**Background**
University and company labs that study walking and handling need a robot of human proportions that can work at an ordinary table. Small kits can't reach one, and one-off machines can't be repaired quickly. We want to offer a servo-driven humanoid robot with two grippers.

**Goals**
- Each foot and hand can be moved and turned in every direction. The elbow can also move aside while the hand stays still. The waist turns, and the head looks around.
- Reach is at least 550 mm from shoulder to grasp, with 1.5 kg held at full reach.
- The hands grip objects up to 90 mm wide.
- Limb joints turn at 150 degrees/s or more.
- It works for half an hour on its own batteries.
- A failed joint drive is swapped within an hour with hand tools.

**Constraints**
- At most 1.55 m tall, and at most 50 kg, so that two people can lift it.
- With its joints held, it stays up when tilted 5 degrees forward or back, or 15 degrees sideways.
- It is tested under a hoist. Allow for a fall caught at eight times its weight.
- Emergency stop to ISO 13850, on the robot and by radio. The computers must keep running.
- It carries two computers of 115 x 111 x 31 mm, and a scanning lidar with a 60 mm square base and a clear view.
- Dry labs, 10 to 30 °C, hard level floors.
- Twenty a year. Build cost is at most €60,000 each, and tooling at most €10,000 in all.
- We are a small robot builder with machining, sheet-metal, printing and electronics benches. Local suppliers cast, mould, forge, weld, cut gears, harden, coat, and work rubber and composites.

**Design reasoning**

**1. What the joints must hold**

I plan for 43 kg.
- Standing on one leg, the hip holds about 24 kg of trunk and arms at 93 mm, and the other leg, about 9.5 kg, at 186 mm: 9.81 × (24 × 0.093 + 9.5 × 0.186) = 39 N m.
- In an 18 degree crouch the knee stands 300 × sin 18° = 93 mm off the load line. With 38 kg above it, that is 35 N m.
- At full reach, 1.5 kg acts 659 mm from the shoulder pitch axis: 9.7 N m, plus an estimated 15 to 16 N m for the arm itself.

I use three drive sizes: 44.7 N m for ten leg joints, 25.3 N m for eleven joints of hip yaw, waist, shoulders and elbows, and 5.1 N m for eight of neck, forearms and wrists. Legs take 12 axes, arms 14, neck two and waist one: 29.

**2. Drives that serve as bones**

A cast frame with separate motors would need a mould for almost every limb, which the tooling limit rules out. It would also bury the drives. Instead each servo is a closed unit in a square aluminium housing, 54 or 42 mm wide, with rows of M3 threads. Plates bolt to it, and the housing carries the limb's load.

**3. Five hundred to one inside 54 mm**

A planetary stage of 8.5:1 and a cycloidal stage of 59:1 give 501.5:1. The large motor then needs 44.7 / 501.5 = 0.089 N m before losses. A single 100:1 stage would ask five times that of a 30 mm motor. At 199 degrees/s the flange delivers 155 W from a 200 W motor. The medium drive delivers 88 W from 100 W, which leaves little for losses.

Eight M3 screws on a 36 mm circle hold 8 × 3.1 kN × 0.15 × 18 mm = 67 N m by friction. The peak is 75 N m, so two 3 mm dowels help them.

Hinges get a second bearing opposite the output. Waist, hip yaw, shoulder pitch and arm twist have none, so they get a wider crossed roller bearing, 30 x 55 x 10 mm. Neck pan and forearm twist have none either, but they carry little and keep the small servo's bearing.

**4. Hips that the arms can hang past**

An in-line pitch servo would reach 93 + 35 + 126 = 254 mm from the robot's middle, straight through an arm hanging at 212 mm. I fold the drive: the motor lies across the limb 119.7 mm away and drives the reducer by a belt. The hip now ends at about 190 mm. The belt runs ahead of the reducer, where it pulls only 0.089 N m / 6.37 mm = 14 N; behind it, the pull would be 7 kN. The ankles use the same drive.

**5. Limbs from plate and folded sheet**

Yokes are 4.76 mm plates on milled bridges. The thigh is two folded halves of 3.04 mm sheet. Left open, each half would twist on its own, so three splices tie the seam.

**6. A lean that doesn't become a fall**

With the centre of mass at an estimated 730 mm, the foot's outer edge, 182 mm from the middle, allows 14 degrees sideways. That misses the 15 asked for. A wider foot would always be in the way in tight places, while an arm held by four screws can come off. A ball castor on such an arm, 259 mm from the middle and 1.5 mm off the floor, gives about 16 degrees, since the robot's weight lies forward of the ball.

**7. One motor for each hand**

Two motors per hand would add weight at the end of the arm, where the shoulder has none to spare. One 16-tooth pinion drives both 30-tooth crank gears, one of them through an idler. Links of 52 mm keep the tips parallel while the work is held near their ends. When it sits lower, or stops the inner link, a sprung knuckle gives and the tips curl round it. The grip is 5 N m / 2 × 30 / 16 / 0.052 m = 90 N continuously, and the pads open to 107 mm.

**8. Trunk, power and stop**

The computers stand on both sides of the waist servo, and the lidar is the highest piece. A 22.2 V, 22 Ah pack feeds the drives and a separate 18.5 V pack the electronics, so a contactor can cut one and leave the other on. The stop button and radio receiver lie in series with its coil.

Seven fused branches run from servo to servo in sleeves that loop outside the joints, with P-clips along legs and arms. Every servo has latching plugs.

**9. Making twenty a year**

- **Flat plates:** 6061 in stock thicknesses, or 7075 for the finger links, laser-cut. Holes for pilots, bearings and dowels are reamed afterwards.
- **Folded sheet:** 5052, because it takes an inside radius of one thickness; 6061-T6 would be likely to crack.
- **Milled:** housings, bridges, feet and gripper bodies, where faces must be square to bores. Leg and shoulder bridges, lifting eyes, wrist crosses, finger cranks and rockers are 7075.
- **Turned:** gear cases, output flanges and waist post.
- **Gripper gears:** 42CrMo4, hobbed and hardened.
- **Bought:** motors, reducers, bearings, encoders, belts, sensors, packs, computers, contactor and plugs.
- Aluminium is anodised black.

**10. Assembly and service**

1. Build and close each in-line servo on the bench: motor, reducer, gear case with bearing, flange, then the cover with its board. Folded drives are built up on their belt cases.
2. Build the chest round its servos, then add computers, back plate, deck and lifting eyes.
3. Hang the waist post, pelvis and hip yaw servos from it.
4. Build each leg aside and close its yoke round the hip. Add the head, then the arms link by link, with the grippers last.
5. Plug in the harness, close the back cover and slide in the packs.

To swap a servo, pull its plugs, take off the plates on its open side, and undo its flange and its remaining screws.

**11. Check against the brief**

- **Freedom of movement:** met while legs and arms are bent, with six axes in each leg and seven in each arm. A straight limb can't reach any further out. The arm's seventh axis lets the elbow move aside while the hand stays still. Waist and neck turn 90 degrees each way, and the head tilts 60.
- **Reach:** met, 220 + 210 + 45 + 145 = 620 mm against 550.
- **1.5 kg at full reach:** missed. The shoulder needs an estimated 25 to 26 N m against its 25.3, so there is no margin. Its pitch drive needs the large motor, held to a steady 30 N m, since at 44.7 the arm's draw would rise from 27 to 31 A, past its 30 A fuse. It is 18 mm longer, so room beside the neck servo has to be worked out, and its housing must have the lifting eye's four taps. With the arm out sideways, the roll drive bears an estimated 23 N m of its 25.3, which is to be tested.
- **90 mm objects:** met, 107 mm.
- **Joint speed:** met by rating, 196 to 200 degrees/s against 150, or about 180 at the pack's 22.2 V instead of the motors' 24 V. Full speed at rated torque is to be tested, also on a nearly empty pack.
- **Half an hour:** to be tested. 488 Wh allows a mean of 977 W.
- **Drive swap in an hour:** to be tested.
- **Height:** met, 1,373 mm against 1,550.
- **Mass:** met, 43 kg against 50, which leaves 7 kg for the changes named here.
- **Tilt:** to be tested. I estimate 6 degrees forward, 12 back and 16 sideways, or 14 on the feet alone. But 1.5 kg at full reach moves the weight forward by at least 1.5 × 659 / 44.5 = 22 mm, or 1.7 degrees. The 5 degrees are then missed unless the hips lean the trunk back; how far has to be worked out.
- **Caught fall:** missed, by the waist. A sideways fall can hang on one eye, so each must bear all 3.4 kN. The 5 mm ring of an M5 eye nut would bend with 3,400 × 12.5 / π = 13.5 N m, or about 1,100 MPa. I mill the eyes from 7075 instead, 12 mm thick, and four M4 screws hold each through the deck to the shoulder servo's housing. Pulled forward or back, the eye bends with 3,400 × 11 mm = 37 N m, or 52 MPa. Pulled sideways, it loads two screws with 3,400 × 27 / 21 = 4.4 kN, of which one takes about 3.2 kN and can bear 7.3 kN. The housing's 16 M3 screws hold 16 × 3.1 kN × 0.15 = 7.4 kN in the chest plates. A 0.75 t bow shackle joins each eye to its lanyard; pulled along its pin it keeps half of that, 3.7 kN. But a pull on one eye, 106 mm from the waist's axis, turns the robot with 3,400 × 0.106 = 360 N m. Most of the robot's inertia lies below the waist, so I estimate that 270 N m of this tilts the waist's bearing, which takes 176 N m, and a lean adds more. The waist needs a stronger bearing, which has to be worked out; how far the robot may lean when it is caught is to be tested too. Until that bearing is in and the drop tests are passed, each eye has its own lanyard that limits the pull to about 0.6 kN.
- **Emergency stop:** both stops cut the drives and leave the computers on; for ISO 13850 their performance level, at least PL c, has to be worked out, and the stops tested.
- **Computers and lidar:** met. Both computers are drawn at 115 x 111 x 31 mm and the lidar's base at 60 mm square. With the arms down, its scan window stands above every other piece.
- **Dry labs:** to be tested for the drives' heat at 30 °C. Only reducers and output bearings are sealed, so it must stay dry. Walking on hard level floors is to be tested too, as the castors clear them by only 1.5 mm.
- **Cost and tooling:** not costed. Shared servo designs, laser-cut plate and the absence of moulds serve both. Before release, parts and bench hours for twenty a year must be priced against €60,000 each, and tooling against €10,000.

I see three more weak spots, and all stay open. There are no brakes, so a stopped robot sinks into its tether. The drivers are set to brake the limb motors within their peak current, fed by what the sinking joints generate; how long that lasts and how fast the robot sinks are to be tested. There are no hard stops on limbs, waist or neck, so the controller keeps the links apart. Each joint needs stops that bear its drive's peak, up to 75 N m, and the limb's swing, cushioned to spare the reducer; their places between plates and cables have to be worked out. A hanging arm needs more than 3 degrees of outward roll to clear the hip, yet its joint can turn 5 degrees inward. The controller must hold it at 5 outward or more, and what wrist and hip bear if that fails has to be worked out.

The model that follows has neither the larger shoulder drives, the stronger waist bearing nor the hard stops. Next:

1. Refit the shoulders and hold the load, ahead and sideways, until their heat settles.
2. Fit the stronger waist bearing and drop-test the lifting eyes, with the robot upright and leaning.
3. Fit one leg and one arm with hard stops, and cut their power in mid-swing, and the leg's also under the trunk's weight.

Release waits for all three, and for the other sums and tests left open above.

design.py (build123d, millimetres) builds the pieces and their assembly, and ends with product, the parts list, where each made piece names the folder of its shop programs. Part 1 of 4:

FILE: design.py
"""Research humanoid: 29 cycloidal servo axes in an open frame of anodised plates, and two parallel grippers."""
import math
from collections import defaultdict, namedtuple
from contextlib import contextmanager

from build123d import *


# ---------------------------------------------------------------- skeleton
ANKLE_HEIGHT, SHIN, THIGH = 115, 300, 300
HIP_X = 93
YOKE = 75  # hip yaw flange, or force sensor, to the crossed axes
WAIST_Z = 265  # above the hips
SHOULDER_X, SHOULDER_Z = 152, 160  # pitch flange, from the waist flange
NECK_Z = 69  # pan flange above the shoulders
ROLL_OUT, ROLL_DOWN = 60, 39  # shoulder roll axis, from the pitch flange
UPPER_ARM, FOREARM, ELBOW_OFFSET = 220, 210, 30
SMALL_YOKE = 40  # flange to the next axis, in neck and wrists
WRIST = 45
LEFT, RIGHT = 1, -1  # the robot's own
SIDE = {LEFT: "left", RIGHT: "right"}

CROUCH = 18
Arm = namedtuple("Arm", "pitch roll twist elbow turn yaw nod")
ARM_POSE = {LEFT: Arm(15, 15, 5, 132, 0, 8, 12), RIGHT: Arm(15, 15, 1, 132, 0, 8, 12)}
FINGER, FINGER_SHUT, FINGER_OPEN = 38, -6.6, 66  # 107 mm between the pads when open

# ---------------------------------------------------------------- stock, screws, fits
T2, T3, T5, T6, T8 = 1.9, 3.04, 4.76, 6.35, 7.94
PITCH = {2: 0.4, 3: 0.5, 4: 0.7, 5: 0.8, 6: 1, 8: 1.25, 16: 1, 38: 0.75, 48: 0.75, 56: 0.75}
TAP_DRILL = {2: 1.6, 3: 2.5, 4: 3.3, 5: 4.2, 8: 6.8}
CLEAR = {2: 2.2, 3: 3.4, 4: 4.5, 5: 5.5, 6: 6.6}
HEAD = {2: (3.8, 1.5), 3: (5.5, 2.5), 4: (7, 3), 6: (10, 5)}  # ISO 4762: diameter, key
COUNTERBORE, HEAD_SINK = 6, 3.3  # M3, ISO 4762
COUNTERSINK = {3: 6.72, 4: 8.96, 5: 11.2}  # ISO 10642
SCREW_LENGTHS = (6, 8, 10, 12, 14, 16, 20, 25, 30, 35)
TAP_DEPTH, ENGAGE = 8.5, 7.7  # screws are class 10.9 and take thread locker; 1.8 N m on an M3 clamps with 3.1 kN
FIT = 0.04  # off a pilot or a running shaft
MILLED_FIT = 0.08  # off a spigot that is milled
PRESS = 0.02  # off a hole that grips a bought pin or ring
SLIP = 0.02  # play on a dowel, or under a floating ring
DOWEL, DOWEL_IN, DOWEL_CIRCLE, REAM_SHORT = 3, 5.5, 24, 0.5
LEAD_IN, EDGE_BREAK = 0.4, 0.3
FINISHED, ORDERED = 0.02, 0.03  # plus or minus, on the place of a flat that fits: finish-milled, or on a bought part

# ---------------------------------------------------------------- servos
# The output face is z = 0 and the case lies below; plates screw to its y faces, and the socket opens toward +x.
# Torques are N m at the flange; the peaks are estimates
Servo = namedtuple("Servo", "name frame head side length corner bolt row stations barrel thread flange circle bearing screw pin pin_circle seat disc "
                            "case_end wall_at room board cover socket motor stages rated peak speed")
Rollers = namedtuple("Rollers", "bore track outside width")
Socket = namedtuple("Socket", "width height length hood out pin")
LARGE = Servo(name="large", frame="large", head="large", side=54, length=126, corner=3, bolt=22.5, row=18, stations=(34, 46, 58, 70, 82, 94, 112),
              barrel=52, thread=48, flange=44, circle=36, bearing=Rollers(25, 32.7, 41, 8), screw=6, pin=4, pin_circle=17, seat=46, disc=2.9,
              case_end=28, wall_at=40, room=46, board=47, cover=9.5, socket=Socket(15, 6.9, 11, 9, 9.5, 2.2), motor=(30, 64), stages=(8.5, 59), rated=44.7, peak=75, speed=199)
MEDIUM = LARGE._replace(name="medium", length=108, stations=LARGE.stations[:-1], motor=(30, 47), rated=25.3, peak=45, speed=200)
# Hip yaw, waist, shoulder pitch and arm twist have no idler. Their bearing bears 176 N m of tilt; the hip's drives ask for 75 at their peak, and the arm's for 45.
# It is a stock bearing, whose barrel stands 3 proud of the case
HEAVY = MEDIUM._replace(head="heavy", barrel=60, thread=56, bearing=Rollers(30, 42, 55, 10))
SMALL = Servo(name="small", frame="small", head="small", side=42, length=84, corner=2.5, bolt=17, row=14, stations=(39, 51, 63),
              barrel=41, thread=38, flange=34, circle=28, bearing=Rollers(20, 27.7, 36, 8), screw=4, pin=3, pin_circle=13, seat=36, disc=1.8,
              case_end=28, wall_at=35, room=32, board=35, cover=7.5, socket=Socket(11, 4.9, 8, 7, 8, 1.2), motor=(24, 31), stages=(6.75, 45), rated=5.1, peak=10, speed=196)
HALF = LARGE.side / 2
PILOT, PILOT_H = 16, 2
FLANGE_T, FLANGE_PROUD, FLANGE_GAP = 6, 2, 0.5
BEARING_END, SEAT_SHOULDER = 17, 2
NOSE_PILOT, THREAD_RELIEF, SKIRT_END, FLAT_END, FLAT_DEPTH = 1, (1.3, 0.3), 23.2, 9, 1
ENCODER_T, ENCODER_GAP, MAGNET_WALL, READER, GLUE_GAP = 2.5, 0.3, 1.75, (3.5, 8), 0.06
ENCODER_END = BEARING_END + 0.5 + ENCODER_T
CARRIER_AT, CARRIER_END, THROW, DRIVE_PIN_H = 21.2, 23.2, 0.25, 6
DRIVE_PIN_PLAY = 0.08  # off each pin, so that all six go in where their distances stray by 0.04
HUB_SHORT = 0.1  # so that the centre screw clamps the inner ring
CENTRE_SEAT = 3
CASE_FOOT, MOTOR_WALL, PEG_H = 4.5, 3, 7  # the pegs centre the reducer before the motor's shaft enters it
RING_PILOT, RING_CONE, RING_WALL, STAGE_STEP = 2, 3.5, 2.5, 5.5
ROOM_LOBE, ROOM_WALL = 40, 2
SHAFT, SHAFT_FLAT = 5, 2
SHAFT_PLAY, SHAFT_TIP, HUB_MOUTH = 0.1, 0.8, 0.5  # the play takes up the 0.04 by which motor and reducer may be out of line
MOTOR_BOSS, MOTOR_TAP, MOTOR_ENCODER = 10, 6, (16, 4)
LEAD_HOLE, LEAD_INSET, FLEX_T, FLEX_W = 5, 3.5, 0.3, 3.5
TUNNEL_T, TUNNEL_W, TUNNEL_INSET, READER_TAIL = FLEX_T + 0.4, FLEX_W + 0.5, 0.75, 1.5
BOARD_T, BOARD_LUG, BOARD_TAP, REGISTER_H, REGISTER_WALL = 1.6, 6, 5, 2, 1.5
PHASE_X, PHASE_PIN, PHASE_PITCH = -18.8, 1.7, 3.5  # MR30; it stands beside the motor, far from the heat pad
PHASE_PINS = [(PHASE_X, k * PHASE_PITCH) for k in (1, 0, -1)]
PHASE_BODY, PHASE_WALL, PHASE_SOCKET_H, PHASE_PLUG_H, PHASE_PLUG_IN = (5.2, 11.9), 0.6, 10.5, 7, 5.5
MOTOR_HEADER = (2.6, -0.4)  # of the small servo's two-pole plug
HEADERS = {"large": (19, -139), "small": (11.8, 173)}  # of the motor's sensors: radius and angle on the board
FLAT_CLAMPS = {"large": ((-4.7, -9.6), -90), "small": ((-7.4, -7.4), -135)}  # of the output encoder: place on the board, and the way it opens
HeatPad = namedtuple("HeatPad", "plan t gap")  # the gap lies between board and cover
HEAT_PADS = {"large": HeatPad((-4.5, 8, -12, 12), 2, 2.4), "small": HeatPad((-4, 6, -10.8, -2.8), 1, 0.8)}
COVER_WALL, COVER_FILLET = 2.5, 2.5
SOCKET_INSET, SOCKET_RIB = 3.5, 2
Bearing = namedtuple("Bearing", "bore outside width rim rim_t")
IDLER = Bearing(15, 24, 5, 26.5, 1.1)  # F6802: its rim lies inside the yoke, and its inner ring floats on the spigot
IDLER_GAP, IDLER_SHOULDER = 2, 0.5
# Folded drive of hip and ankle pitch
BELT_CENTRES = 119.7  # the 280 mm belt slips on slack, and the roller takes up 0.2 to 1.2 mm
ROLLER_AT, ROLLER_D, ROLLER_W, ROLLER_COLLAR, ROLLER_TRAVEL, ROLLER_SLOT = (45, 7.5), 13, 7, 2.5, 5, 4.76
LID_T, LID_ROOM, LID_GRIP = 7.5, 6, 4.3
BELT_CASE, BELT_ROOM, BELT_ROOM_W, BELT_SPIGOT = 27, 12, 34, 3
BELT_NOSE, BELT_FLARE = 20, 15  # this end passes the yoke's bridge at 55 degrees of roll, whatever the pitch
BELT_FACE = LARGE.case_end + BELT_CASE
BELT_FLOOR = BELT_FACE - BELT_ROOM
BELT_W, BELT_T = 6, 0.63
PULLEY_AT = BELT_FLOOR + 1.5
SHAFT_BEARING = Bearing(5, 11, 5, 12.5, 1)  # F685: its rim is caught between floor and pulley
SHAFT_SEAT = SHAFT_BEARING.outside - PRESS / 2  # M7
LID_HOLES = [(x, y) for x in (26, 62, BELT_CENTRES) for y in (-LARGE.bolt, LARGE.bolt)]
BELT_ROWS = (71, BELT_CENTRES - LARGE.row, BELT_CENTRES + LARGE.row)  # from the joint along the limb
BELT_ROW_AT = 47
# Timing pulley
GT2_TEETH = 20  # teeth
GT2_OD = 12.22  # diameter over the teeth
GT2_DEPTH = 0.75  # groove depth
GT2_TOP = 1.3  # groove width at the mouth
GT2_BOT = 1.12  # groove width at the bottom
GT2_ROUND = 0.5  # groove corner radius
GT2_FACE = 7  # width between the flanges
GT2_FD = 16  # flange diameter
GT2_FT = 1  # flange thickness
GT2_HUB = 16  # hub diameter
GT2_HUBL = 7  # hub length
GT2_L = 16  # length overall
GT2_BORE = 5  # bore, H8
GT2_KEYW = 0  # keyway width, 0 if none
GT2_KEYH = 0  # keyway depth in the hub, 0 if none
GT2_SCREW = 3  # set screw thread
GT2_SCREWL = 5  # set screw length
GT2_SOCKET = 1.5  # hexagon key across flats

X, Y, Z = Vector(1, 0, 0), Vector(0, 1, 0), Vector(0, 0, 1)
ABOVE, BELOW = (Align.CENTER, Align.CENTER, Align.MIN), (Align.CENTER, Align.CENTER, Align.MAX)
CENTRE = [(0, 0)]


# ---------------------------------------------------------------- patterns and features
def grid(xs, ys):
    return [(x, y) for x in xs for y in ys]


def both(*sizes):
    return [sign * size for size in sizes for sign in (-1, 1)]


def mirrored(at):
    """A point and its mirror image."""
    return grid(both(at[0]), [at[1]])


def polar(radius, angle):
    return radius * math.cos(math.radians(angle)), radius * math.sin(math.radians(angle))


def corner_angle(a, b, opposite):
    """Between sides a and b of a triangle."""
    return math.degrees(math.acos((a * a + b * b - opposite * opposite) / (2 * a * b)))


def bolt_circle(d, count=8, start=0):
    return [polar(d / 2, start + 360 * k / count) for k in range(count)]


def symmetric(*corners):
    """The corners of a right half, bottom to top, and their mirror images."""
    return [*corners, *[(-c[0], *c[1:]) for c in reversed(corners)]]


def outline(corners, radius=2):
    """A sketch through corners (x, y) or (x, y, radius), anticlockwise."""
    with BuildSketch() as sketch:
        Polygon(*[c[:2] for c in corners], align=None)
        for x, y, r in [(*c, radius)[:3] for c in corners]:
            if r:
                fillet(sketch.vertices().sort_by_distance((x, y, 0))[0], r)
    return sketch.sketch


def oblong(x0, x1, y0, y1, radius=2):
    return outline([(x0, y0), (x1, y0), (x1, y1), (x0, y1)], radius)


def bent(corners, t):
    """The section of a sheet whose middle runs through corners; the inside radius is one thickness."""
    with BuildSketch() as sketch:
        with BuildLine():
            FilletPolyline(*corners, radius=1.5 * t)
        trace(line_width=t)
    return sketch.sketch


def disc(d, z0, z1, points=CENTRE, mode=Mode.ADD):
    with Locations(*[(x, y, min(z0, z1)) for x, y in points]):
        Cylinder(d / 2, abs(z1 - z0), align=ABOVE, mode=mode)


def bore(d, z0, z1, points=CENTRE):
    disc(d, z0, z1, points, Mode.SUBTRACT)


def drill(points, out, d, depth):
    """Holes into a face whose normal is out."""
    with Locations(*[Plane(p, z_dir=out) for p in points]):
        Cylinder(d / 2, depth, align=BELOW, mode=Mode.SUBTRACT)


def tap(points, out, d=3):
    drill(points, out, d, TAP_DEPTH)
    drill(points, out, TAP_DRILL[d], TAP_DEPTH + 2 * PITCH[d])


def dowel_holes(points, out, d=DOWEL - PRESS, depth=DOWEL_IN):
    drilled = round(d) - 0.2
    drill(points, out, d, depth)
    drill(points, out, drilled, depth + REAM_SHORT)
    with Locations(*[Plane(p, z_dir=-out).offset(depth + REAM_SHORT) for p in points]):  # the drill's point
        Cone(drilled / 2, 0, 0.3 * drilled, align=ABOVE, mode=Mode.SUBTRACT)


def countersink(points, out, d=3, depth=None):
    with Locations(*[Plane(p, z_dir=out) for p in points]):
        CounterSinkHole(CLEAR[d] / 2, COUNTERSINK[d] / 2, depth, counter_sink_angle=90)


def window(x0, x1, y0, y1, t):
    extrude(oblong(*sorted((x0, x1)), y0, y1, 6), t, mode=Mode.SUBTRACT)


def lead_in(piece, d, *heights, by=LEAD_IN):
    """Chamfers the round edges of that diameter at those heights."""
    chamfer([e for e in piece.edges().filter_by(GeomType.CIRCLE)
             if abs(e.radius - d / 2) < 1e-3 and any(abs(e.arc_center.Z - z) < 1e-3 for z in heights)], by)


def flatted(z0, z1, mode=Mode.ADD):
    """The motor shaft's D section."""
    with BuildSketch(Plane.XY.offset(z0), mode=Mode.PRIVATE) as section:
        Circle(SHAFT / 2)
        with Locations((SHAFT_FLAT + SHAFT / 2, 0)):
            Rectangle(SHAFT, SHAFT, mode=Mode.SUBTRACT)
    extrude(section.sketch, z1 - z0, mode=mode)


# ---------------------------------------------------------------- servo pieces
def case_section(size, stretch=0):
    with BuildSketch() as sketch:
        with Locations((stretch / 2, 0)):
            Rectangle(size.side + stretch, size.side)
        chamfer(sketch.vertices(), size.corner)
    return sketch.sketch


def corner_holes(size):
    return grid(both(size.bolt), both(size.bolt))


def motor_holes(size):
    return grid([0], both(size.motor[0] / 2 - 3.5))


def peg_holes(size):
    return grid([(size.side - size.pin) / 2 - 1.5], both(size.bolt - 6))


def lead_hole(size):
    return [(size.room / 2 - LEAD_INSET, 0)]


def tunnel_radius(size):
    return size.seat / 2 - TUNNEL_INSET


def flange_dowels(size):
    """They clock the link to the output encoder, and help the screws."""
    return bolt_circle(size.circle, 1, 22.5) if size is SMALL else bolt_circle(DOWEL_CIRCLE, 2)


def drive_pins(size):
    return bolt_circle(size.pin_circle, 6, 30)


def carrier_neck(size):
    return size.bearing.bore + 2 * SEAT_SHOULDER


def first_stage(size):
    return size.seat - 2 * STAGE_STEP


def reducer_screws():
    return bolt_circle(first_stage(LARGE) - 10, 6, 30)


def register(size):
    return size.board + 1 + 2 * REGISTER_WALL


def board_holes(size):
    return grid([0], both(size.board / 2 - 3.5))


def socket_rows(size):
    return both((size.socket.width + SOCKET_RIB) / 2)


def nose_chamfer(size):
    return (HEAVY.barrel - LARGE.barrel) / 2 if size is HEAVY else LEAD_IN


def make_gear_case(size):
    """Screws onto the reducer's nose, with thread locker, until its lip clamps the bearing's outer ring; its skirt stays clear of the foot."""
    seat, top, relief = size.bearing.outside, size.bearing.width - BEARING_END, -BEARING_END - NOSE_PILOT
    mouth = size.flange + 2 * FLANGE_GAP
    with BuildPart() as case:
        disc(size.barrel, -FLANGE_PROUD, -SKIRT_END)
        lead_in(case, size.barrel, -FLANGE_PROUD, by=nose_chamfer(size))
        bore(mouth, 0, -FLANGE_T - FLANGE_GAP)
        bore(min(mouth, seat - 2 * SEAT_SHOULDER), 0, top)
        bore(seat, top, relief)  # H7, for the bearing and the reducer's nose
        bore(size.thread + THREAD_RELIEF[1], relief, relief - THREAD_RELIEF[0])
        bore(size.thread, relief, -SKIRT_END)
        if size is not HEAVY:  # there the thread's crests lead the bearing in
            lead_in(case, seat, relief)
        with Locations(*grid([0], both(size.barrel / 2))):  # spanner flats
            Box(size.barrel, 2 * FLAT_DEPTH, FLAT_END, align=BELOW, mode=Mode.SUBTRACT)
    return case.part


def make_output_flange(size):
    """Its hub slips onto the carrier's six pins, which bear with 63 MPa at 75 N m. Their holes stay bare of anodising, for the retaining compound."""
    hub, end = size.bearing.bore, HUB_SHORT - BEARING_END
    with BuildPart() as flange:
        disc(size.flange, 0, -FLANGE_T)
        disc(PILOT - FIT, 0, PILOT_H)
        disc(carrier_neck(size), 0, size.bearing.width - BEARING_END)
        disc(hub, 0, end)
        lead_in(flange, PILOT - FIT, PILOT_H)
        lead_in(flange, hub, end)
        bore(CLEAR[size.screw], 0, end)
        bore(HEAD[size.screw][0] + 1, PILOT_H, -CENTRE_SEAT)
        dowel_holes([(*p, end) for p in drive_pins(size)], -Z, size.pin + SLIP, DRIVE_PIN_H + 0.5)
        bore(3, 0, -FLANGE_T, bolt_circle(size.circle))
        if size is HEAVY:  # the taps run on into its wider collar
            tap([(*p, 0) for p in bolt_circle(size.circle)], Z)
        if size is SMALL:
            bore(DOWEL - PRESS, 0, -FLANGE_T, flange_dowels(size))
        else:
            dowel_holes([(*p, 0) for p in flange_dowels(size)], Z)
    return flange.part


def make_motor_housing(size):
    front, rear, wall = -size.case_end, size.cover - size.length, -size.wall_at
    with BuildPart() as housing:
        extrude(Pos(0, 0, rear) * case_section(size), front - rear)
        bore(size.seat, front, wall)  # H7, centres on the reducer or on the belt case's spigot
        lead_in(housing, size.seat, front)
        if size is SMALL:
            bore(size.room, wall - MOTOR_WALL, rear)
        else:  # the walls are thin between the rows of taps
            bore(ROOM_LOBE, wall - MOTOR_WALL, rear, bolt_circle(size.side - 2 * ROOM_WALL - ROOM_LOBE, 4))
        bore(register(size), rear, rear + REGISTER_H + 0.2)  # H7
        lead_in(housing, register(size), rear)
        bore(MOTOR_BOSS, wall, wall - MOTOR_WALL)
        countersink([(*p, wall) for p in motor_holes(size)], Z)
        bore(LEAD_HOLE, wall, wall - MOTOR_WALL, lead_hole(size))
        dowel_holes([(*p, front) for p in peg_holes(size)], Z, size.pin + SLIP, PEG_H + 0.5)
        tap([(*p, front) for p in corner_holes(size)], Z)
        tap([(*p, rear) for p in corner_holes(size)], -Z)
        for sign in both(1):
            tap([(x, sign * size.side / 2, -z) for x, z in grid(both(size.row), size.stations)], sign * Y)
        for sign in {LARGE: both(1), MEDIUM: [1], SMALL: []}[size]:  # for the cheeks of a crossed-axis block
            dowel_holes([(sign * HALF, sign * y, -ROLL_FACE - x) for x, y in CHEEK_DOWELS], sign * X, DOWEL + SLIP)
        if size is MEDIUM:
            tap([(-HALF, y, -z) for y, z in HANGER_HOLES], -X, 4)
    return housing.part


def idler_spigot(piece, face, up):
    end = face + up * (IDLER_GAP + IDLER.width - IDLER.rim_t + LEAD_IN)
    disc(IDLER.bore + 2.5, face, face + up * IDLER_SHOULDER)
    disc(IDLER.bore - SLIP, face, end)
    lead_in(piece, IDLER.bore - SLIP, end)


def cover_hollow(size, boss=False):
    """The room under the board, round its two lugs and round the boss that takes the bridge's heat. The small cover's boss runs into the wall."""
    x0, x1, _, y1 = plan = HEAT_PADS[size.frame].plan
    wall = size.board / 2 - 1
    with BuildSketch() as hollow:
        Circle(wall)
        with Locations(*board_holes(size)):
            Circle(BOARD_LUG / 2, mode=Mode.SUBTRACT)
        if boss:
            add(oblong(x0, x1, -size.side, y1) if size is SMALL else oblong(*plan), mode=Mode.SUBTRACT)
        fillet([corner for corner in hollow.vertices() if Vector(corner).length > wall - 0.01 and abs(corner.Y) > 1], COVER_FILLET)
    return hollow.sketch


def make_rear_cover(size):
    """Its seat is z = 0, and its register ring centres the spigot that takes the idler bearing. It carries the board, and its mouths hold both plugs."""
    recess, pad = size.cover - COVER_WALL, HEAT_PADS[size.frame]
    with BuildPart() as cover:
        extrude(case_section(size), -size.cover)
        idler_spigot(cover, -size.cover, -1)
        disc(register(size) - MILLED_FIT, 0, REGISTER_H)
        bore(size.board + 1, 0, REGISTER_H)
        extrude(cover_hollow(size), -pad.gap, mode=Mode.SUBTRACT)
        extrude(cover_hollow(size, boss=True), -recess, mode=Mode.SUBTRACT)
        with Locations(*grid([size.side / 2], socket_rows(size))):
            Box(2 * (SOCKET_INSET + size.socket.length), size.socket.width + 0.1, recess, align=BELOW, mode=Mode.SUBTRACT)
        with Locations((size.side / 2, 0)):
            Box(size.side, 2 * size.socket.width + SOCKET_RIB + 0.1, REGISTER_H, align=ABOVE, mode=Mode.SUBTRACT)
        drill([(*p, 0) for p in board_holes(size)], Z, 2, BOARD_TAP)
        drill([(*p, 0) for p in board_holes(size)], Z, TAP_DRILL[2], BOARD_TAP + 2 * PITCH[2])
        bore(CLEAR[3], 0, -size.cover, corner_holes(size))
        bore(COUNTERBORE, -cover_grip(size), -size.cover, corner_holes(size))
    return cover.part


def cover_grip(size):
    return size.cover - HEAD_SINK + 0.2


def socket_legs(size):
    """Plus and minus of the first socket, then of the second."""
    x = size.side / 2 - SOCKET_INSET - size.socket.length + 1.5
    return [(x, y + offset) for y in socket_rows(size) for offset in both(size.socket.width / 2 - 2.2)]


def make_driver_board(size):
    """Its top, with the bridge and the sockets, faces the rear cover."""
    with BuildPart() as board:
        disc(size.board, 0, BOARD_T)
        bore(CLEAR[2], 0, BOARD_T, board_holes(size))
        bore(size.socket.pin, 0, BOARD_T, socket_legs(size))
        if size is LARGE:
            bore(PHASE_PIN, 0, BOARD_T, PHASE_PINS)
    return board.part


def make_heat_pad(size):
    """Drawn free; the large board's transistors, or the copper behind the small board's bridge, press into it by a fifth."""
    plan, t, _ = HEAT_PADS[size.frame]
    with BuildPart() as pad:
        extrude(oblong(*plan), t)
    return pad.part


def belt_section():
    x, y = polar(BELT_NOSE, 90 + BELT_FLARE)
    full, end = x + (HALF - y) / math.tan(math.radians(BELT_FLARE)), BELT_CENTRES + HALF
    half = [(x, -y, 0), (full, -HALF, 20), (end - LARGE.corner, -HALF, 0), (end, LARGE.corner - HALF, 0)]
    with BuildSketch() as sketch:
        Circle(BELT_NOSE)
        add(outline([*half, *[(x, -y, radius) for x, y, radius in reversed(half)]]))
    return sketch.sketch


def belt_room():
    with BuildSketch() as sketch:
        with Locations((BELT_CENTRES / 2, 0)):
            SlotCenterToCenter(BELT_CENTRES, BELT_ROOM_W)
    return sketch.sketch


def make_belt_case():
    """The reducer is screwed into a seat at one end, and the motor housing stands on a spigot at the other."""
    top, motor = -LARGE.case_end, [(BELT_CENTRES, 0)]
    shelf = top - RING_PILOT - RING_CONE
    motor_bolts = [(BELT_CENTRES + x, y) for x, y in corner_holes(LARGE)]
    with BuildPart() as case:
        extrude(Pos(0, 0, top) * belt_section(), -BELT_CASE)
        disc(LARGE.seat - MILLED_FIT, top, top + BELT_SPIGOT, motor)  # within its play, the shaft's bearing centres the motor
        lead_in(case, LARGE.seat - MILLED_FIT, top + BELT_SPIGOT)
        extrude(Pos(0, 0, -BELT_FACE) * belt_room(), BELT_ROOM, mode=Mode.SUBTRACT)
        extrude(Pos(0, 0, top) * oblong(HALF + 3, BELT_CENTRES - HALF - 3, *both(HALF - 3), 8), -BELT_ROOM, mode=Mode.SUBTRACT)  # for the roller's nut
        with BuildSketch(Plane.XY.offset(top)):
            with Locations(ROLLER_AT):
                SlotCenterToCenter(ROLLER_TRAVEL, ROLLER_SLOT, rotation=90)
        extrude(amount=-BELT_CASE, mode=Mode.SUBTRACT)
        extrude(Pos(0, 0, shelf) * oblong(-HALF, 12, -HALF, HALF, 0), top - shelf, mode=Mode.SUBTRACT)
        bore(LARGE.seat + 0.5, top, shelf)
        bore(first_stage(LARGE), top, -LARGE.wall_at)  # H7
        lead_in(case, first_stage(LARGE), shelf)
        bore(LARGE.seat - 2 * RING_WALL, top + BELT_SPIGOT, SHAFT_BEARING.width - SHAFT_BEARING.rim_t - BELT_FLOOR, motor)
        bore(MOTOR_BOSS, top, -BELT_FLOOR)
        bore(SHAFT_SEAT, top, -BELT_FLOOR, motor)
        countersink([(*p, -BELT_FLOOR) for p in reducer_screws()], -Z)
        dowel_holes([(*p, top) for p in peg_holes(LARGE)], Z, LARGE.pin + SLIP, PEG_H + 0.5)
        bore(LEAD_HOLE, top, -BELT_FLOOR, [*lead_hole(LARGE), (BELT_CENTRES - BELT_ROOM_W / 2, 0)])
        bore(CLEAR[3], top, -BELT_FACE, motor_bolts)
        bore(COUNTERBORE, HEAD_SINK - BELT_FACE, -BELT_FACE, motor_bolts)
        tap([(*p, -BELT_FACE) for p in LID_HOLES], -Z)
        for sign in both(1):
            drill([(x, sign * HALF, -BELT_ROW_AT) for x in BELT_ROWS[:2]], sign * Y, 3, HALF - BELT_ROOM_W / 2)
            tap([(BELT_ROWS[2], sign * HALF, -BELT_ROW_AT)], sign * Y)
    return case.part


def make_belt_lid():
    """Its seat is z = 0; the pulleys' hubs stand in its hollow."""
    with BuildPart() as lid:
        extrude(belt_section(), -LID_T)
        extrude(belt_room(), -LID_ROOM, mode=Mode.SUBTRACT)
        bore(CLEAR[3], 0, -LID_T, LID_HOLES)
        bore(COUNTERBORE, -LID_GRIP, -LID_T, LID_HOLES)
    return lid.part


def make_ring(inside, outside, t):
    with BuildPart() as ring:
        disc(outside, 0, t)
        bore(inside, 0, t)
    return ring.part


# ---------------------------------------------------------------- bought parts of the servos
def roller_track(radius, width):
    return [(radius, width / 2 - 2.1), (radius + 2.1, width / 2), (radius, width / 2 + 2.1)]


def make_output_bearing_outer(size):
    """It stands on z = 0, with a seal's lip at each face."""
    _, track, outside, width = size.bearing
    wall, lip = track / 2 + 0.25, track / 2 + FIT
    with BuildPart() as ring:
        with BuildSketch(Plane.XZ):
            Polygon((outside / 2, 0), (outside / 2, width), (lip, width), (lip, width - 1), (wall, width - 1), *roller_track(wall, width)[::-1],
                    (wall, 1), (lip, 1), (lip, 0), align=None)
        revolve(axis=Axis.Z)
        lead_in(ring, outside, width)
    return ring.part


def make_output_bearing_inner(size):
    inside, track, _, width = size.bearing
    with BuildPart() as ring:
        with BuildSketch(Plane.XZ):
            Polygon((inside / 2, width), (inside / 2, 0), (track / 2, 0), *roller_track(track / 2, width), (track / 2, width), align=None)
        revolve(axis=Axis.Z)
        lead_in(ring, inside, width)
    return ring.part


def make_output_encoder_ring(size):
    with BuildPart() as ring:
        disc(carrier_neck(size) + 2 * MAGNET_WALL, ENCODER_T - ENCODER_END, -ENCODER_END)
        bore(carrier_neck(size) + GLUE_GAP, 0, -ENCODER_END)
    return ring.part


def reader_face(size):
    return carrier_neck(size) / 2 + MAGNET_WALL + ENCODER_GAP


def make_output_encoder_reader(size):
    """A potted head in a notch of the reducer's nose, where it bears no load. Its tail covers the tunnel, and the flat lead leaves it downward."""
    with BuildPart() as reader:
        extrude(Pos(0, 0, -ENCODER_END) * oblong(reader_face(size), reader_face(size) + READER[0], *both(READER[1] / 2), 0.5), ENCODER_T)
        extrude(Pos(0, 0, -ENCODER_END) * oblong(reader_face(size), tunnel_radius(size) + TUNNEL_T, *both(TUNNEL_W / 2 + 0.5), 0), READER_TAIL)
    return reader.part


def reducer_levels(size):
    """Upper and lower face of the two cycloidal discs, the web between the stages, the planets' carrier and the planets."""
    levels, z = [], -CARRIER_END
    for gap, thickness in ((0.2, size.disc), (0.2, size.disc), (0.2, 1), (0.2, 1), (0, size.disc)):
        levels.append((z - gap, z - gap - thickness))
        z -= gap + thickness
    return levels


def planetary(size):
    """Pitch diameters of the sun and of the ring gear."""
    ring = first_stage(size) - 2 * RING_WALL
    return ring / (size.stages[0] - 1), ring


def make_reducer_ring(size, folded=False):
    """The reducer's case: threaded nose, pin ring, foot with two pegs, and the first stage's ring gear.
    The encoder's lead runs in a closed tunnel outside the greased room, 0.8 under the thread's roots."""
    foot, pilot = CASE_FOOT - size.case_end, -size.case_end - RING_PILOT
    *_, web, _, planets = reducer_levels(size)
    with BuildPart() as ring:
        disc(size.bearing.outside - SLIP, -BEARING_END, foot)
        lead_in(ring, size.bearing.outside - SLIP, -BEARING_END)
        disc(size.thread, -BEARING_END - NOSE_PILOT - 0.3, foot)
        if folded:  # it seats on its tail, and its foot is round where the yoke passes
            disc(size.barrel, foot, 0.2 - size.case_end)
            extrude(Pos(0, 0, foot) * oblong(0, HALF, *both(BELT_NOSE + 1), 4), 0.2 - CASE_FOOT)
        else:
            extrude(Pos(0, 0, foot) * case_section(size), -CASE_FOOT)
            bore(CLEAR[3], foot, -size.case_end, corner_holes(size))
        if size is HEAVY:
            countersink([(*p, foot) for p in corner_holes(size)], Z)
        disc(size.pin, foot, -size.case_end - PEG_H, peg_holes(size))
        lead_in(ring, size.pin, -size.case_end - PEG_H)
        disc(size.seat - SLIP, foot, pilot)
        with Locations((0, 0, pilot)):
            Cone((first_stage(size) - SLIP) / 2, (size.seat - SLIP) / 2, RING_CONE, align=BELOW)
        disc(first_stage(size) - SLIP, pilot, -size.wall_at + (0 if folded else 0.3))
        bore(size.bearing.outside - 2 * SEAT_SHOULDER, -BEARING_END, ENCODER_T - ENCODER_END)
        bore(carrier_neck(size) + 5, -BEARING_END, -CARRIER_AT)
        bore(size.seat - 2 * RING_WALL, 0.2 - CARRIER_AT, web[0])
        bore(12 + FIT, *web)
        bore(planetary(size)[1], web[1], planets[1] - 0.2)
        bore(9 + FIT, planets[1], -size.wall_at)
        extrude(Pos(0, 0, -ENCODER_END) * oblong(0, size.side, *both(READER[1] / 2 + GLUE_GAP), 0), ENCODER_END, mode=Mode.SUBTRACT)
        floor = tunnel_radius(size) - TUNNEL_T / 2
        extrude(oblong(floor, floor + TUNNEL_T, *both(TUNNEL_W / 2), 0), -size.wall_at, mode=Mode.SUBTRACT)
        extrude(Pos(0, 0, -size.case_end) * oblong(floor, size.seat / 2 + 1, *both(TUNNEL_W / 2), 0), -size.wall_at, mode=Mode.SUBTRACT)  # open across the pilot
        if folded:
            bore(3, -size.wall_at, planets[1], reducer_screws())
    return ring.part


def make_reducer_carrier(size):
    """Output carrier with six hardened drive pins, and the two discs on its six inner pins."""
    inside, (first, second, *_) = size.seat - 2 * RING_WALL - 2 * THROW, reducer_levels(size)
    with BuildPart() as carrier:
        disc(carrier_neck(size), -BEARING_END, -ENCODER_END)
        lead_in(carrier, carrier_neck(size), -BEARING_END)
        disc(carrier_neck(size) + 4, -ENCODER_END, -CARRIER_AT)  # shoulder for the encoder's ring
        disc(inside, -CARRIER_AT, -CARRIER_END)
        disc(size.pin - DRIVE_PIN_PLAY, -BEARING_END, DRIVE_PIN_H - BEARING_END, drive_pins(size))
        lead_in(carrier, size.pin - DRIVE_PIN_PLAY, DRIVE_PIN_H - BEARING_END)
        for level in (first, second):
            disc(inside, *level)
            bore(13.1 + 2 * THROW, *level)
        disc(5, -CARRIER_END, second[0], bolt_circle(inside - 10, 6))
        bore(size.screw, 0, -CARRIER_END)
    return carrier.part


def make_reducer_crank(size):
    """The first stage's carrier with its three planets, and the two eccentrics that it turns. The teeth are left off"""
    (first, second, _, plate, planets), (sun, ring) = reducer_levels(size), planetary(size)
    with BuildPart() as crank:
        disc(12, first[0], plate[0])
        for level, throw in zip((first, second), both(THROW)):
            disc(13, *level, [(throw, 0)])
        disc(ring - 4, *plate)
        disc((ring - sun) / 2 - 0.2, *planets, bolt_circle((ring + sun) / 2, 3))
    return crank.part


def shaft_out(size):
    """From the motor's face to its shaft's end, in the sun's hub."""
    return reducer_levels(size)[-1][1] - 1.3 + size.wall_at + MOTOR_WALL


def make_reducer_input(size, folded=False):
    """The sun, on a hub that runs in a sealed bearing: bored for the motor, or with a stub for the pulley."""
    planets = reducer_levels(size)[-1]
    with BuildPart() as shaft:
        disc(planetary(size)[0], planets[0] - 0.2, planets[1] - 0.2)
        disc(9, planets[1] - 0.2, -size.wall_at - 1)
        if folded:
            flatted(-PULLEY_AT - GT2_L + 1, -size.wall_at)
        else:
            flatted(-size.wall_at - 1, shaft_out(size) + 0.3 - size.wall_at - MOTOR_WALL, Mode.SUBTRACT)
            with Locations((0, 0, -size.wall_at - 1)):  # lead-in
                Cone(SHAFT / 2 + HUB_MOUTH, 0, SHAFT / 2 + HUB_MOUTH, align=ABOVE, mode=Mode.SUBTRACT)
    return shaft.part


def make_motor_stator(size):
    """Its mounting face is z = 0; the incremental encoder's cap closes its tail."""
    d, length = size.motor
    with BuildPart() as stator:
        disc(d, 0, -length)
        disc(MOTOR_BOSS - FIT, 0, 1.5)
        disc(MOTOR_ENCODER[0], 0, -length - MOTOR_ENCODER[1])
        bore(d / 2 + 1, -7, 4 - length)
        bore(SHAFT + FIT, 2, -length - 2)
        bore(3, 0, -MOTOR_TAP, motor_holes(size))
    return stator.part


def make_motor_rotor(size, folded=False):
    d, length = size.motor
    reach = size.wall_at + MOTOR_WALL - 2 * size.case_end + PULLEY_AT
    start, end = (reach, reach + GT2_L - 1) if folded else (1.7, shaft_out(size))
    play = 0 if folded else SHAFT_PLAY
    with BuildPart() as rotor:
        disc(SHAFT, start, -length - 1.5)
        disc(d / 2, -7.2, 4.2 - length)
        disc(SHAFT - play, start, end)
        lead_in(rotor, SHAFT - play, end, by=SHAFT_TIP)
        extrude(Pos(0, 0, start) * oblong(SHAFT_FLAT - play / 2, SHAFT, -SHAFT, SHAFT, 0), end - start, mode=Mode.SUBTRACT)
    return rotor.part


def make_gt2_pulley():
    with BuildSketch() as groove:
        Polygon((0.3, GT2_TOP / 2), (-GT2_DEPTH, GT2_BOT / 2), (-GT2_DEPTH, -GT2_BOT / 2), (0.3, -GT2_TOP / 2), align=None)
        fillet(groove.vertices().sort_by(Axis.X)[:2], GT2_ROUND)
    with BuildPart() as pulley:
        with Locations((0, 0, GT2_HUBL)):
            Cylinder(GT2_OD / 2 - GT2_DEPTH - 0.4, GT2_L - GT2_HUBL, align=(Align.CENTER, Align.CENTER, Align.MIN))
        with Locations((0, 0, GT2_HUBL), (0, 0, GT2_L - GT2_FT)):
            Cylinder(GT2_FD / 2, GT2_FT, align=(Align.CENTER, Align.CENTER, Align.MIN))
        Cylinder(GT2_HUB / 2, GT2_HUBL, align=(Align.CENTER, Align.CENTER, Align.MIN))
        Cylinder(GT2_BORE / 2, 3 * GT2_L, mode=Mode.SUBTRACT)
        if GT2_KEYW:
            with Locations((GT2_BORE / 4 + GT2_KEYH / 2, 0, 0)):
                Box(GT2_BORE / 2 + GT2_KEYH, GT2_KEYW, 3 * GT2_L, mode=Mode.SUBTRACT)
        for turn in (0, 90):  # threaded holes for the set screws
            with Locations(Location((0, 0, GT2_HUBL / 2), (0, 0, turn)) * Location((0, 0, 0), (0, 90, 0))):
                Cylinder(GT2_SCREW / 2 + 0.03, GT2_HUB, align=(Align.CENTER, Align.CENTER, Align.MIN), mode=Mode.SUBTRACT)
        with BuildSketch(Plane.XY.offset(GT2_HUBL + GT2_FT)):
            Circle(GT2_OD / 2)
            Circle(GT2_OD / 2 - GT2_DEPTH - 0.4, mode=Mode.SUBTRACT)
            with PolarLocations(GT2_OD / 2, GT2_TEETH):
                add(groove.sketch, mode=Mode.SUBTRACT)
        extrude(amount=GT2_FACE)
    return pulley.part


def belt_loop(offset):
    """Round both pulleys and under the roller, that far outside the teeth."""
    wheel, roller, bend = GT2_OD / 2 + offset, Vector(ROLLER_AT), ROLLER_D / 2 + BELT_T - offset
    with BuildSketch() as sketch:
        with BuildLine():
            ends = []
            for centre, sign in ((Vector(), -1), (X * BELT_CENTRES, 1)):
                span = roller - centre
                normal = span.normalized().rotate(Axis.Z, -sign * math.degrees(math.acos((wheel + bend) / span.length)))
                ends.append(roller - normal * bend)
                ThreePointArc(centre - Y * wheel, centre + X * sign * wheel, centre + normal * wheel)
                Line(centre + normal * wheel, ends[-1])
            ThreePointArc(ends[0], roller - Y * bend, ends[1])
            Line((0, -wheel), (BELT_CENTRES, -wheel))
        make_face()
    return Pos(0, 0, -GT2_FT - GT2_FACE / 2) * sketch.sketch


def make_belt():
    with BuildPart() as belt:
        extrude(belt_loop(BELT_T), BELT_W / 2, both=True)
        extrude(belt_loop(0), BELT_W / 2, both=True, mode=Mode.SUBTRACT)
    return belt.part


def make_roller_hub():
    return make_ring(4, 7, ROLLER_COLLAR + ROLLER_W)


def make_roller_rim():
    return make_ring(7.4, ROLLER_D, ROLLER_W)


def plug_section(socket):
    """One corner is cut off, as a key."""
    w, h = socket.width / 2 - 0.8, socket.height / 2 - 0.8
    return Plane.YZ * outline([(-w, -h), (w, -h), (w, h / 2), (w - h / 2, h), (-w, h)], 0)


def make_bus_socket(socket):
    with BuildPart() as body:
        Box(socket.length, socket.width, socket.height, align=(Align.MAX, Align.CENTER, Align.CENTER))
        extrude(plug_section(socket), 3 - socket.length, mode=Mode.SUBTRACT)
    return body.part


def make_bus_plug(socket):
    """Its shank fits the cover's mouth, which takes the cable's pull off the board. One cable is moulded into its hood, straight or at an angle."""
    with BuildPart() as plug:
        Box(SOCKET_INSET, socket.width, socket.height, align=(Align.MIN, Align.CENTER, Align.CENTER))
        with Locations((SOCKET_INSET + socket.out / 2, 0)):
            Box(socket.out, socket.width, socket.hood)
        extrude(plug_section(socket), 3.5 - socket.length)
    return plug.part


def plug_mouth(socket, places):
    """A bought unit's own sockets; each place is that of its plug."""
    with Locations(*places):
        Box(SOCKET_INSET, socket.width + 0.1, socket.height + 0.1, align=(Align.MIN, Align.CENTER, Align.CENTER), mode=Mode.SUBTRACT)
    for place in places:
        extrude(place * plug_section(socket), 3 - socket.length, mode=Mode.SUBTRACT)


def plug_place(at, out, flat):
    """Of a plug in a face that looks out; its broad side looks toward flat."""
    return Plane(Vector(at) - out * SOCKET_INSET, out, flat).location


def phase_section(inset=0):
    """MR30: two corners are cut off, as a key."""
    x, y = (side / 2 - inset for side in PHASE_BODY)
    return outline([(-x, -y), (x, -y), (x, y - x / 2), (x / 2, y), (-x / 2, y), (-x, y - x / 2)], 0)


def make_phase_socket():
    """It stands on the board with z = 0."""
    with BuildPart() as socket:
        extrude(phase_section(), PHASE_SOCKET_H)
        extrude(Pos(0, 0, PHASE_SOCKET_H) * phase_section(PHASE_WALL), -PHASE_PLUG_IN - 0.5, mode=Mode.SUBTRACT)
    return socket.part


def make_phase_plug():
    """It is soldered to the motor's leads on the bench, and lies on its socket with z = 0."""
    with BuildPart() as plug:
        extrude(phase_section(), PHASE_PLUG_H)
        extrude(phase_section(PHASE_WALL), -PHASE_PLUG_IN)
    return plug.part


def race(bearing):
    return bearing.bore + 0.32 * (bearing.outside - bearing.bore)


def ball_track(bearing, mode):
    with Locations((0, 0, bearing.width / 2 - bearing.rim_t)):
        Torus(race(bearing) / 2, 0.1 * (bearing.outside - bearing.bore), mode=mode)


def make_bearing_inner(bearing):
    with BuildPart() as ring:
        disc(race(bearing), -bearing.rim_t, bearing.width - bearing.rim_t)
        ball_track(bearing, Mode.ADD)
        bore(bearing.bore, *both(bearing.width))
    return ring.part


def make_bearing_outer(bearing):
    """Its rim seats on z = 0."""
    with BuildPart() as ring:
        disc(bearing.outside, 0, bearing.width - bearing.rim_t)
        disc(bearing.rim, 0, -bearing.rim_t)
        bore(race(bearing) + 0.4, *both(bearing.width))
        ball_track(bearing, Mode.SUBTRACT)
    return ring.part


def make_set_screw():
    with BuildPart() as screw:
        disc(GT2_SCREW, 0, -GT2_SCREWL)
        with BuildSketch():
            RegularPolygon(GT2_SOCKET / 2, 6, major_radius=False)
        extrude(amount=-2, mode=Mode.SUBTRACT)
    return screw.part


def make_screw(d, length):
    head, key = HEAD[d]
    with BuildPart() as screw:
        disc(d, 0, -length)
        disc(head, 0, d)
        with BuildSketch(Plane.XY.offset(d)):
            RegularPolygon(key / 2, 6, major_radius=False)
        extrude(amount=-0.55 * d, mode=Mode.SUBTRACT)
    return screw.part


def make_sunk_screw(d, length):
    with BuildPart() as screw:
        disc(d, 0, -length)
        Cone(d / 2, COUNTERSINK[d] / 2, (COUNTERSINK[d] - d) / 2, align=BELOW)
        with BuildSketch():
            RegularPolygon((d + 1) / 4, 6, major_radius=False)
        extrude(amount=-0.4 * d, mode=Mode.SUBTRACT)
    return screw.part


# ---------------------------------------------------------------- yokes and crossed-axis blocks
ROLL_FACE = 57  # a roll servo's flange, ahead of the crossed axes
HUB = 24
BRIDGE_T, BRIDGE_WAIST, LUG_T, LUG_W, LUG_H = 8, 38, 11, 52, 21
END_ROW = both(7, 21)
BRIDGE_HOLES = grid(END_ROW, [4.5]) + grid(END_ROW[2:], [16])  # across, and above the flange
YOKE_HOLES = [(across, YOKE - up) for across, up in BRIDGE_HOLES]
BRIDGE_DOWELS = grid(both(14), [12])
YOKE_DOWELS = [(across, YOKE - up) for across, up in BRIDGE_DOWELS]
SHOULDER_HOLES = [(up - ROLL_OUT, ROLL_DOWN + across) for across, up in BRIDGE_HOLES]
SHOULDER_DOWELS = [(up - ROLL_OUT, ROLL_DOWN + across) for across, up in BRIDGE_DOWELS]
ELBOW_FACE = (MEDIUM.length + IDLER_GAP) / 2
ELBOW_CLEAR = 50  # elbow axis to its bridge
ELBOW_HOLES = [(ELBOW_OFFSET + across, ELBOW_CLEAR + T8 / 2) for across in END_ROW]
ELBOW_DOWELS = [(ELBOW_OFFSET + across, ELBOW_CLEAR + T8 / 2) for across, _ in BRIDGE_DOWELS]
SMALL_FACE, SMALL_HUB = (SMALL.length + IDLER_GAP) / 2, 19
SMALL_HOLES = grid((-12, 0, 12), [SMALL_YOKE - T6 / 2])
CLIP_T, CLIP_W, CLIP_REACH, WASHER_T = 1.2, 10, 11.5, 0.5  # nylon P-clips
CHEEK_T = 8
CHEEK_GRIP = CHEEK_T - HEAD_SINK
BLOCK = HALF + CHEEK_T  # crossed axes to the second servo's flange
CHEEK_ROW = both(22)
CHEEK_DOWELS = [(-17, 20), (17, -20)]  # into the roll servo's housing; each bears 1.4 kN at 75 N m
BLOCK_HOLES = grid(both(HALF + CHEEK_T / 2), CHEEK_ROW) + grid(both(LARGE.row), [LARGE.stations[k] - ROLL_FACE for k in (0, 4)])
BLOCK_CLIP = (LARGE.row, LARGE.stations[3] - ROLL_FACE)


def idler_face(size):
    return size.length + IDLER_GAP - ROLL_FACE


def flange_holes(piece, size, t):
    """Pilot bore, bolt circle and dowel holes of an output flange."""
    bore(PILOT, 0, t)
    lead_in(piece, PILOT, 0, t)
    bore(CLEAR[3], 0, t, bolt_circle(size.circle))
    bore(DOWEL + SLIP, 0, t, flange_dowels(size))


def idler_seat(piece, t, points=CENTRE):
    bore(IDLER.outside - PRESS, 0, t, points)  # N7, for an F6802 bearing
    lead_in(piece, IDLER.outside - PRESS, 0, t)


def hinge_plate(shape, holes, size, idler, dowels=()):
    """One side of a yoke, with the joint's axis at the origin."""
    with BuildPart() as plate:
        extrude(shape, T5)
        if idler:
            idler_seat(plate, T5)
        else:
            flange_holes(plate, size, T5)
            if dowels:
                bore(DOWEL + SLIP, 0, T5, dowels)
        bore(CLEAR[3], 0, T5, holes)
    return plate.part


def make_leg_yoke_plate(idler=False):
    return hinge_plate(outline(symmetric((HALF, -HUB, HUB), (HALF, YOKE))), YOKE_HOLES, LARGE, idler, YOKE_DOWELS)


def make_shoulder_plate(idler=False):
    tip, low, high = HUB * math.sqrt(2), ROLL_DOWN - HALF, ROLL_DOWN + HALF
    shape = outline([(-ROLL_OUT, low), (-tip - low, low, 5), (0, -tip, HUB - 1), (tip, 0, HUB - 1), (tip - high, high, 5), (-ROLL_OUT, high)])
    return hinge_plate(shape, SHOULDER_HOLES, MEDIUM, idler, SHOULDER_DOWELS)


def make_elbow_plate(idler=False):
    top, back = ELBOW_CLEAR + T8, ELBOW_OFFSET + HALF
    shape = outline([(back, top), (ELBOW_OFFSET - HALF, top), (-HUB, 18, 20), (-HUB, -HUB, HUB - 1), (14, -HUB, HUB - 1), (back, 40, 10)])
    return hinge_plate(shape, ELBOW_HOLES, MEDIUM, idler, ELBOW_DOWELS)


def make_small_yoke_plate(idler=False):
    return hinge_plate(outline(symmetric((SMALL_HUB, -SMALL_HUB, SMALL_HUB - 1), (SMALL_HUB, SMALL_YOKE + 1))), SMALL_HOLES, SMALL, idler)

def make_yoke_bridge(size):
    """Spans a roll servo of that size; it lies on a flange with z = 0. Its waist, and in the legs its sunk screws, let the folded drive swing in."""
    front, rear = -ROLL_FACE, idler_face(size)
    with BuildPart() as bridge:
        with BuildSketch() as plan:
            add(oblong(front, rear, *both(LUG_W / 2), 0))
            for sign in both(1):
                add(oblong(front + LUG_T + 2, rear - LUG_T - 2, *sorted((sign * BRIDGE_WAIST / 2, sign * 2 * HALF)), 10), mode=Mode.SUBTRACT)
            Circle(size.flange / 2)
            fillet(plan.vertices().filter_by_position(Axis.X, -HALF, HALF), 10)
        extrude(amount=LUG_H)
        extrude(Pos(0, 0, BRIDGE_T) * oblong(front + LUG_T, rear - LUG_T, -HALF, HALF, 0), LUG_H, mode=Mode.SUBTRACT)
        flange_holes(bridge, size, BRIDGE_T)
        if size is LARGE:
            countersink([(*p, BRIDGE_T) for p in bolt_circle(size.circle)], Z)
        tap([(front, *p) for p in BRIDGE_HOLES], -X)
        tap([(rear, *p) for p in BRIDGE_HOLES], X)
        dowel_holes([(front, *p) for p in BRIDGE_DOWELS], -X)
    return bridge.part


def make_small_bridge():
    with BuildPart() as bridge:
        Box(2 * SMALL_FACE, 2 * SMALL_HUB, T6, align=ABOVE)
        bore(PILOT, 0, T6)
        lead_in(bridge, PILOT, 0)
        countersink([(*p, T6) for p in bolt_circle(SMALL.circle)], Z)
        bore(DOWEL + SLIP, 0, T6, flange_dowels(SMALL))
        for sign in both(1):
            tap([(sign * SMALL_FACE, y, T6 / 2) for y, _ in SMALL_HOLES], sign * X)
    return bridge.part


def make_block_plate():
    with BuildPart() as plate:
        extrude(oblong(-BLOCK, BLOCK, -HALF - 1, HALF + 3), T3)
        bore(CLEAR[3], 0, T3, BLOCK_HOLES + mirrored(BLOCK_CLIP))
    return plate.part


def make_cheek(idler=False):
    """Lies on the roll servo's side with z = 0, and carries the second axis. Its dowel holes are reamed in one set-up with that axis."""
    with BuildPart() as cheek:
        Box(2 * HALF, 2 * HALF, CHEEK_T, align=ABOVE)
        if idler:
            idler_spigot(cheek, CHEEK_T, 1)
            bore(LARGE.circle, 0, CHEEK_T / 2)
        else:
            flange_holes(cheek, LARGE, CHEEK_T)
            bore(COUNTERBORE, 0, HEAD_SINK, bolt_circle(LARGE.circle))
        bore(DOWEL - PRESS, 0, CHEEK_T, CHEEK_DOWELS)
        for sign in both(1):
            tap([(x, sign * HALF, CHEEK_T / 2) for x in CHEEK_ROW], sign * Y)
    return cheek.part


# ---------------------------------------------------------------- legs
# In the sketches x runs outward from the leg's axis, and y down the limb from its upper joint.
KNEE_FACE = BLOCK + 2 * LARGE.case_end
INNER_FACE = -BLOCK - IDLER_GAP
INNER_EDGE, OUTER_EDGE = INNER_FACE - T6, BLOCK + BELT_FACE
INNER_ROW, OUTER_ROW = INNER_FACE - T6 / 2, BLOCK + BELT_ROW_AT
MOTOR_COLUMNS = [KNEE_FACE - LARGE.stations[k] for k in (0, 2, 3, 5)]
KNEE_HOLES = grid([KNEE_FACE - LARGE.stations[k] for k in (0, 2, 5, 6)], [THIGH + y for y in both(LARGE.row)])
BROW_HOLES, BROW_W = grid(MOTOR_COLUMNS, BELT_ROWS[:1]), 10
THIGH_FRONT_HOLES = grid((INNER_ROW, OUTER_ROW), BELT_ROWS[:2]) + grid(MOTOR_COLUMNS, BELT_ROWS[1:2])
THIGH_REAR_HOLES = grid((INNER_ROW, OUTER_ROW, *MOTOR_COLUMNS[::3]), BELT_ROWS[1:])
THIGH_IN, THIGH_OUT = -30, 66
THIGH_WALLS = {THIGH_IN: (185, 240), THIGH_OUT: (152, 269)}  # the inner wall leaves room for the cables
SPLICE_W, SPLICE_L, SPLICE_HOLES = 24, 40, grid(both(6), both(14))
SPLICES = [(THIGH_IN, sum(THIGH_WALLS[THIGH_IN]) / 2), (THIGH_OUT, THIGH_WALLS[THIGH_OUT][0] + SPLICE_L / 2), (THIGH_OUT, THIGH_WALLS[THIGH_OUT][1] - SPLICE_L / 2)]
SCOOP_W, SCOOP_TOP, SCOOP_ROOT, SCOOP_ANGLE, SLIT = 42, 183, 240, 14, 3.2
SHIN_ROWS = (75, 135)
LEG_CLIP, LEG_WINDOW = (7.5, 48), 14  # rearward, and from the joint
ANKLE_CLIP = (LEG_CLIP[0], SHIN - LEG_CLIP[1])
KNEE_CLIP = (-(LEG_WINDOW + HALF) / 2, 90)  # on the front rail of the shin's side
SHIN_END = SHIN - BELT_CENTRES - HALF - 2
SHIN_MOTOR_HOLES = [(x, SHIN - y) for x, y in THIGH_REAR_HOLES] + grid([INNER_ROW], SHIN_ROWS)
SHIN_KNEE_HOLES = grid([KNEE_FACE + T6 / 2], SHIN_ROWS)


def make_thigh_channel(side, front):
    """Half of the thigh's box; the web lies on the servos with z = 0, and the walls reach in below it."""
    top, step = (BELT_ROWS[0] - BROW_W / 2, 110) if front else (BELT_CENTRES - HALF, BELT_CENTRES + HALF - 3)
    middle, depth = (THIGH_IN + THIGH_OUT) / 2, HALF - 0.3
    with BuildPart() as channel:
        extrude(outline([(INNER_EDGE - 1.5, top), (OUTER_EDGE, top), (OUTER_EDGE, step), (THIGH_OUT, step + 3), (THIGH_OUT, THIGH + HALF - 3),
                         (THIGH_IN, THIGH + HALF - 3), (THIGH_IN, step + 3), (INNER_EDGE - 1.5, step)]), T3)
        for edge, (start, end) in THIGH_WALLS.items():
            out = math.copysign(1, edge)
            root = edge - out * 3 * T3
            extrude(oblong(*sorted((root, edge + out * T3)), start - SLIT, end + SLIT, 1), T3, mode=Mode.SUBTRACT)  # bend reliefs
            wall = bent([(root, T3 / 2), (edge - out * T3 / 2, T3 / 2), (edge - out * T3 / 2, -depth)], T3)
            extrude(Plane.XZ.offset(-start) * wall, end - start, dir=Y)
        for edge, down in SPLICES:
            countersink([(edge, down + y, x - HALF) for x, y in SPLICE_HOLES if x > 0], X * math.copysign(1, edge), depth=T3)
        if front:  # air scoop: a tab cut free on three sides and pushed in
            extrude(oblong(*[middle + x for x in both(SCOOP_W / 2 + SLIT)], SCOOP_TOP - SLIT, SCOOP_ROOT + 4, 1), T3, mode=Mode.SUBTRACT)
            run, drop = polar(SCOOP_ROOT - SCOOP_TOP, SCOOP_ANGLE)
            scoop = bent([(SCOOP_ROOT + 4, T3 / 2), (SCOOP_ROOT, T3 / 2), (SCOOP_ROOT - run, T3 / 2 - drop)], T3)
            extrude(Plane.YZ.offset(middle - SCOOP_W / 2) * scoop, SCOOP_W, dir=X)
        bore(CLEAR[3], 0, T3, KNEE_HOLES + (THIGH_FRONT_HOLES + BROW_HOLES if front else THIGH_REAR_HOLES))
        if (side == LEFT) == front:
            mirror(about=Plane.YZ, mode=Mode.REPLACE)
    return channel.part


def make_thigh_splice():
    """Lies inside the seam between the walls of both halves, and closes the box"""
    with BuildPart() as splice:
        extrude(oblong(*both(SPLICE_W / 2, SPLICE_L / 2), 3), T8)
        bore(3, 0, T8, SPLICE_HOLES)
    return splice.part


def make_brow_bar():
    """Stiffens the thigh's upper edge from behind"""
    with BuildPart() as bar:
        extrude(oblong(INNER_FACE + 0.5, BLOCK + LARGE.case_end - 0.5, *[BELT_ROWS[0] + y for y in both(BROW_W / 2)], 1), T8)
        bore(3, 0, T8, BROW_HOLES)
    return bar.part


def leg_side(end, round_end=False):
    radius = HALF - 1 if round_end else 2
    return outline(symmetric((HALF, -HALF, HALF - 1), (HALF, end, radius)))


def edge_taps(rows, t=T6):
    for sign in both(1):
        tap([(sign * HALF, y, t / 2) for y in rows], sign * X)


def make_thigh_side():
    with BuildPart() as plate:
        extrude(leg_side(BELT_CENTRES + HALF), T6)
        idler_seat(plate, T6)
        bore(IDLER.bore + 0.5, 0, T6, [(0, BELT_CENTRES)])
        window(*both(LEG_WINDOW), 60, 104, T6)
        bore(3, 0, T6, [LEG_CLIP])
        edge_taps(BELT_ROWS)
    return plate.part


def make_shin_side(as_cut=False):
    """It is too long for the tumbler, so its cut edges are chamfered."""
    with BuildPart() as plate:
        extrude(leg_side(SHIN + HALF, round_end=True), T6)
        window(*both(LEG_WINDOW), 60, 166, T6)
        window(*both(LEG_WINDOW), 196, 240, T6)
        bore(IDLER.bore + 0.5, 0, T6, [(0, SHIN - BELT_CENTRES)])
        if not as_cut:
            chamfer(plate.edges().filter_by(Plane.XY), EDGE_BREAK)
        bore(3, 0, T6, [KNEE_CLIP, ANKLE_CLIP])
        idler_seat(plate, T6, [(0, 0), (0, SHIN)])
        edge_taps([*SHIN_ROWS, *[SHIN - y for y in BELT_ROWS[1:]]])
    return plate.part


def make_knee_plate():
    with BuildPart() as plate:
        extrude(leg_side(SHIN_END), T6)
        flange_holes(plate, LARGE, T6)
        window(*both(LEG_WINDOW), 60, 140, T6)
        edge_taps(SHIN_ROWS)
    return plate.part


def make_shin_plate(front):
    top, end = (50, SHIN - BELT_ROWS[0]) if front else (66, SHIN - BELT_CENTRES + HALF)  # the rear one clears the folded thigh
    inner, outer = INNER_EDGE - 1.5, KNEE_FACE + T6 + 1.5
    with BuildPart() as plate:
        extrude(outline([(inner, top), (outer, top), (outer, SHIN_END), (OUTER_EDGE, end), (inner, end)], 3), T3)
        bore(CLEAR[3], 0, T3, SHIN_MOTOR_HOLES + SHIN_KNEE_HOLES)
        if not front:
            window(inner + 18, outer - 18, top + 16, SHIN_END - 4, T3)
    return plate.part


# ---------------------------------------------------------------- feet; z = 0 is the floor under the ankle
FOOT_IN, FOOT_OUT, FOOT_END, FOOT_CORNER = -71, 89, 110, 14
SOLE_T, FOOT_FLOOR, FOOT_RIM, FOOT_TOP, FOOT_HUB = 3, 7, 12, 32, 36
SENSOR_D, SENSOR_H = 58, 30
SENSOR_SEAT = ANKLE_HEIGHT - YOKE - SENSOR_H
SENSOR_HOLES, SENSOR_DOWELS, SENSOR_GRIP = bolt_circle(46, 6), bolt_circle(DOWEL_CIRCLE, 2, 90), 3.5
SENSOR_PLUG, SENSOR_WAY = plug_place((0, SENSOR_D / 2, SENSOR_H / 2), Y, Z), 22
FOOT_POCKETS = [[(-63, -104), (79, -104), (34, -40), (-33, -40)], [(-33, 40), (34, 40), (79, 104), (-63, 104)],
                [(-65, -28), (-40, -28), (-40, 35), (-65, 88)], [(-65, -88), (-40, -35), (-65, -35)], [(40, -35), (83, -95), (83, -35)]]
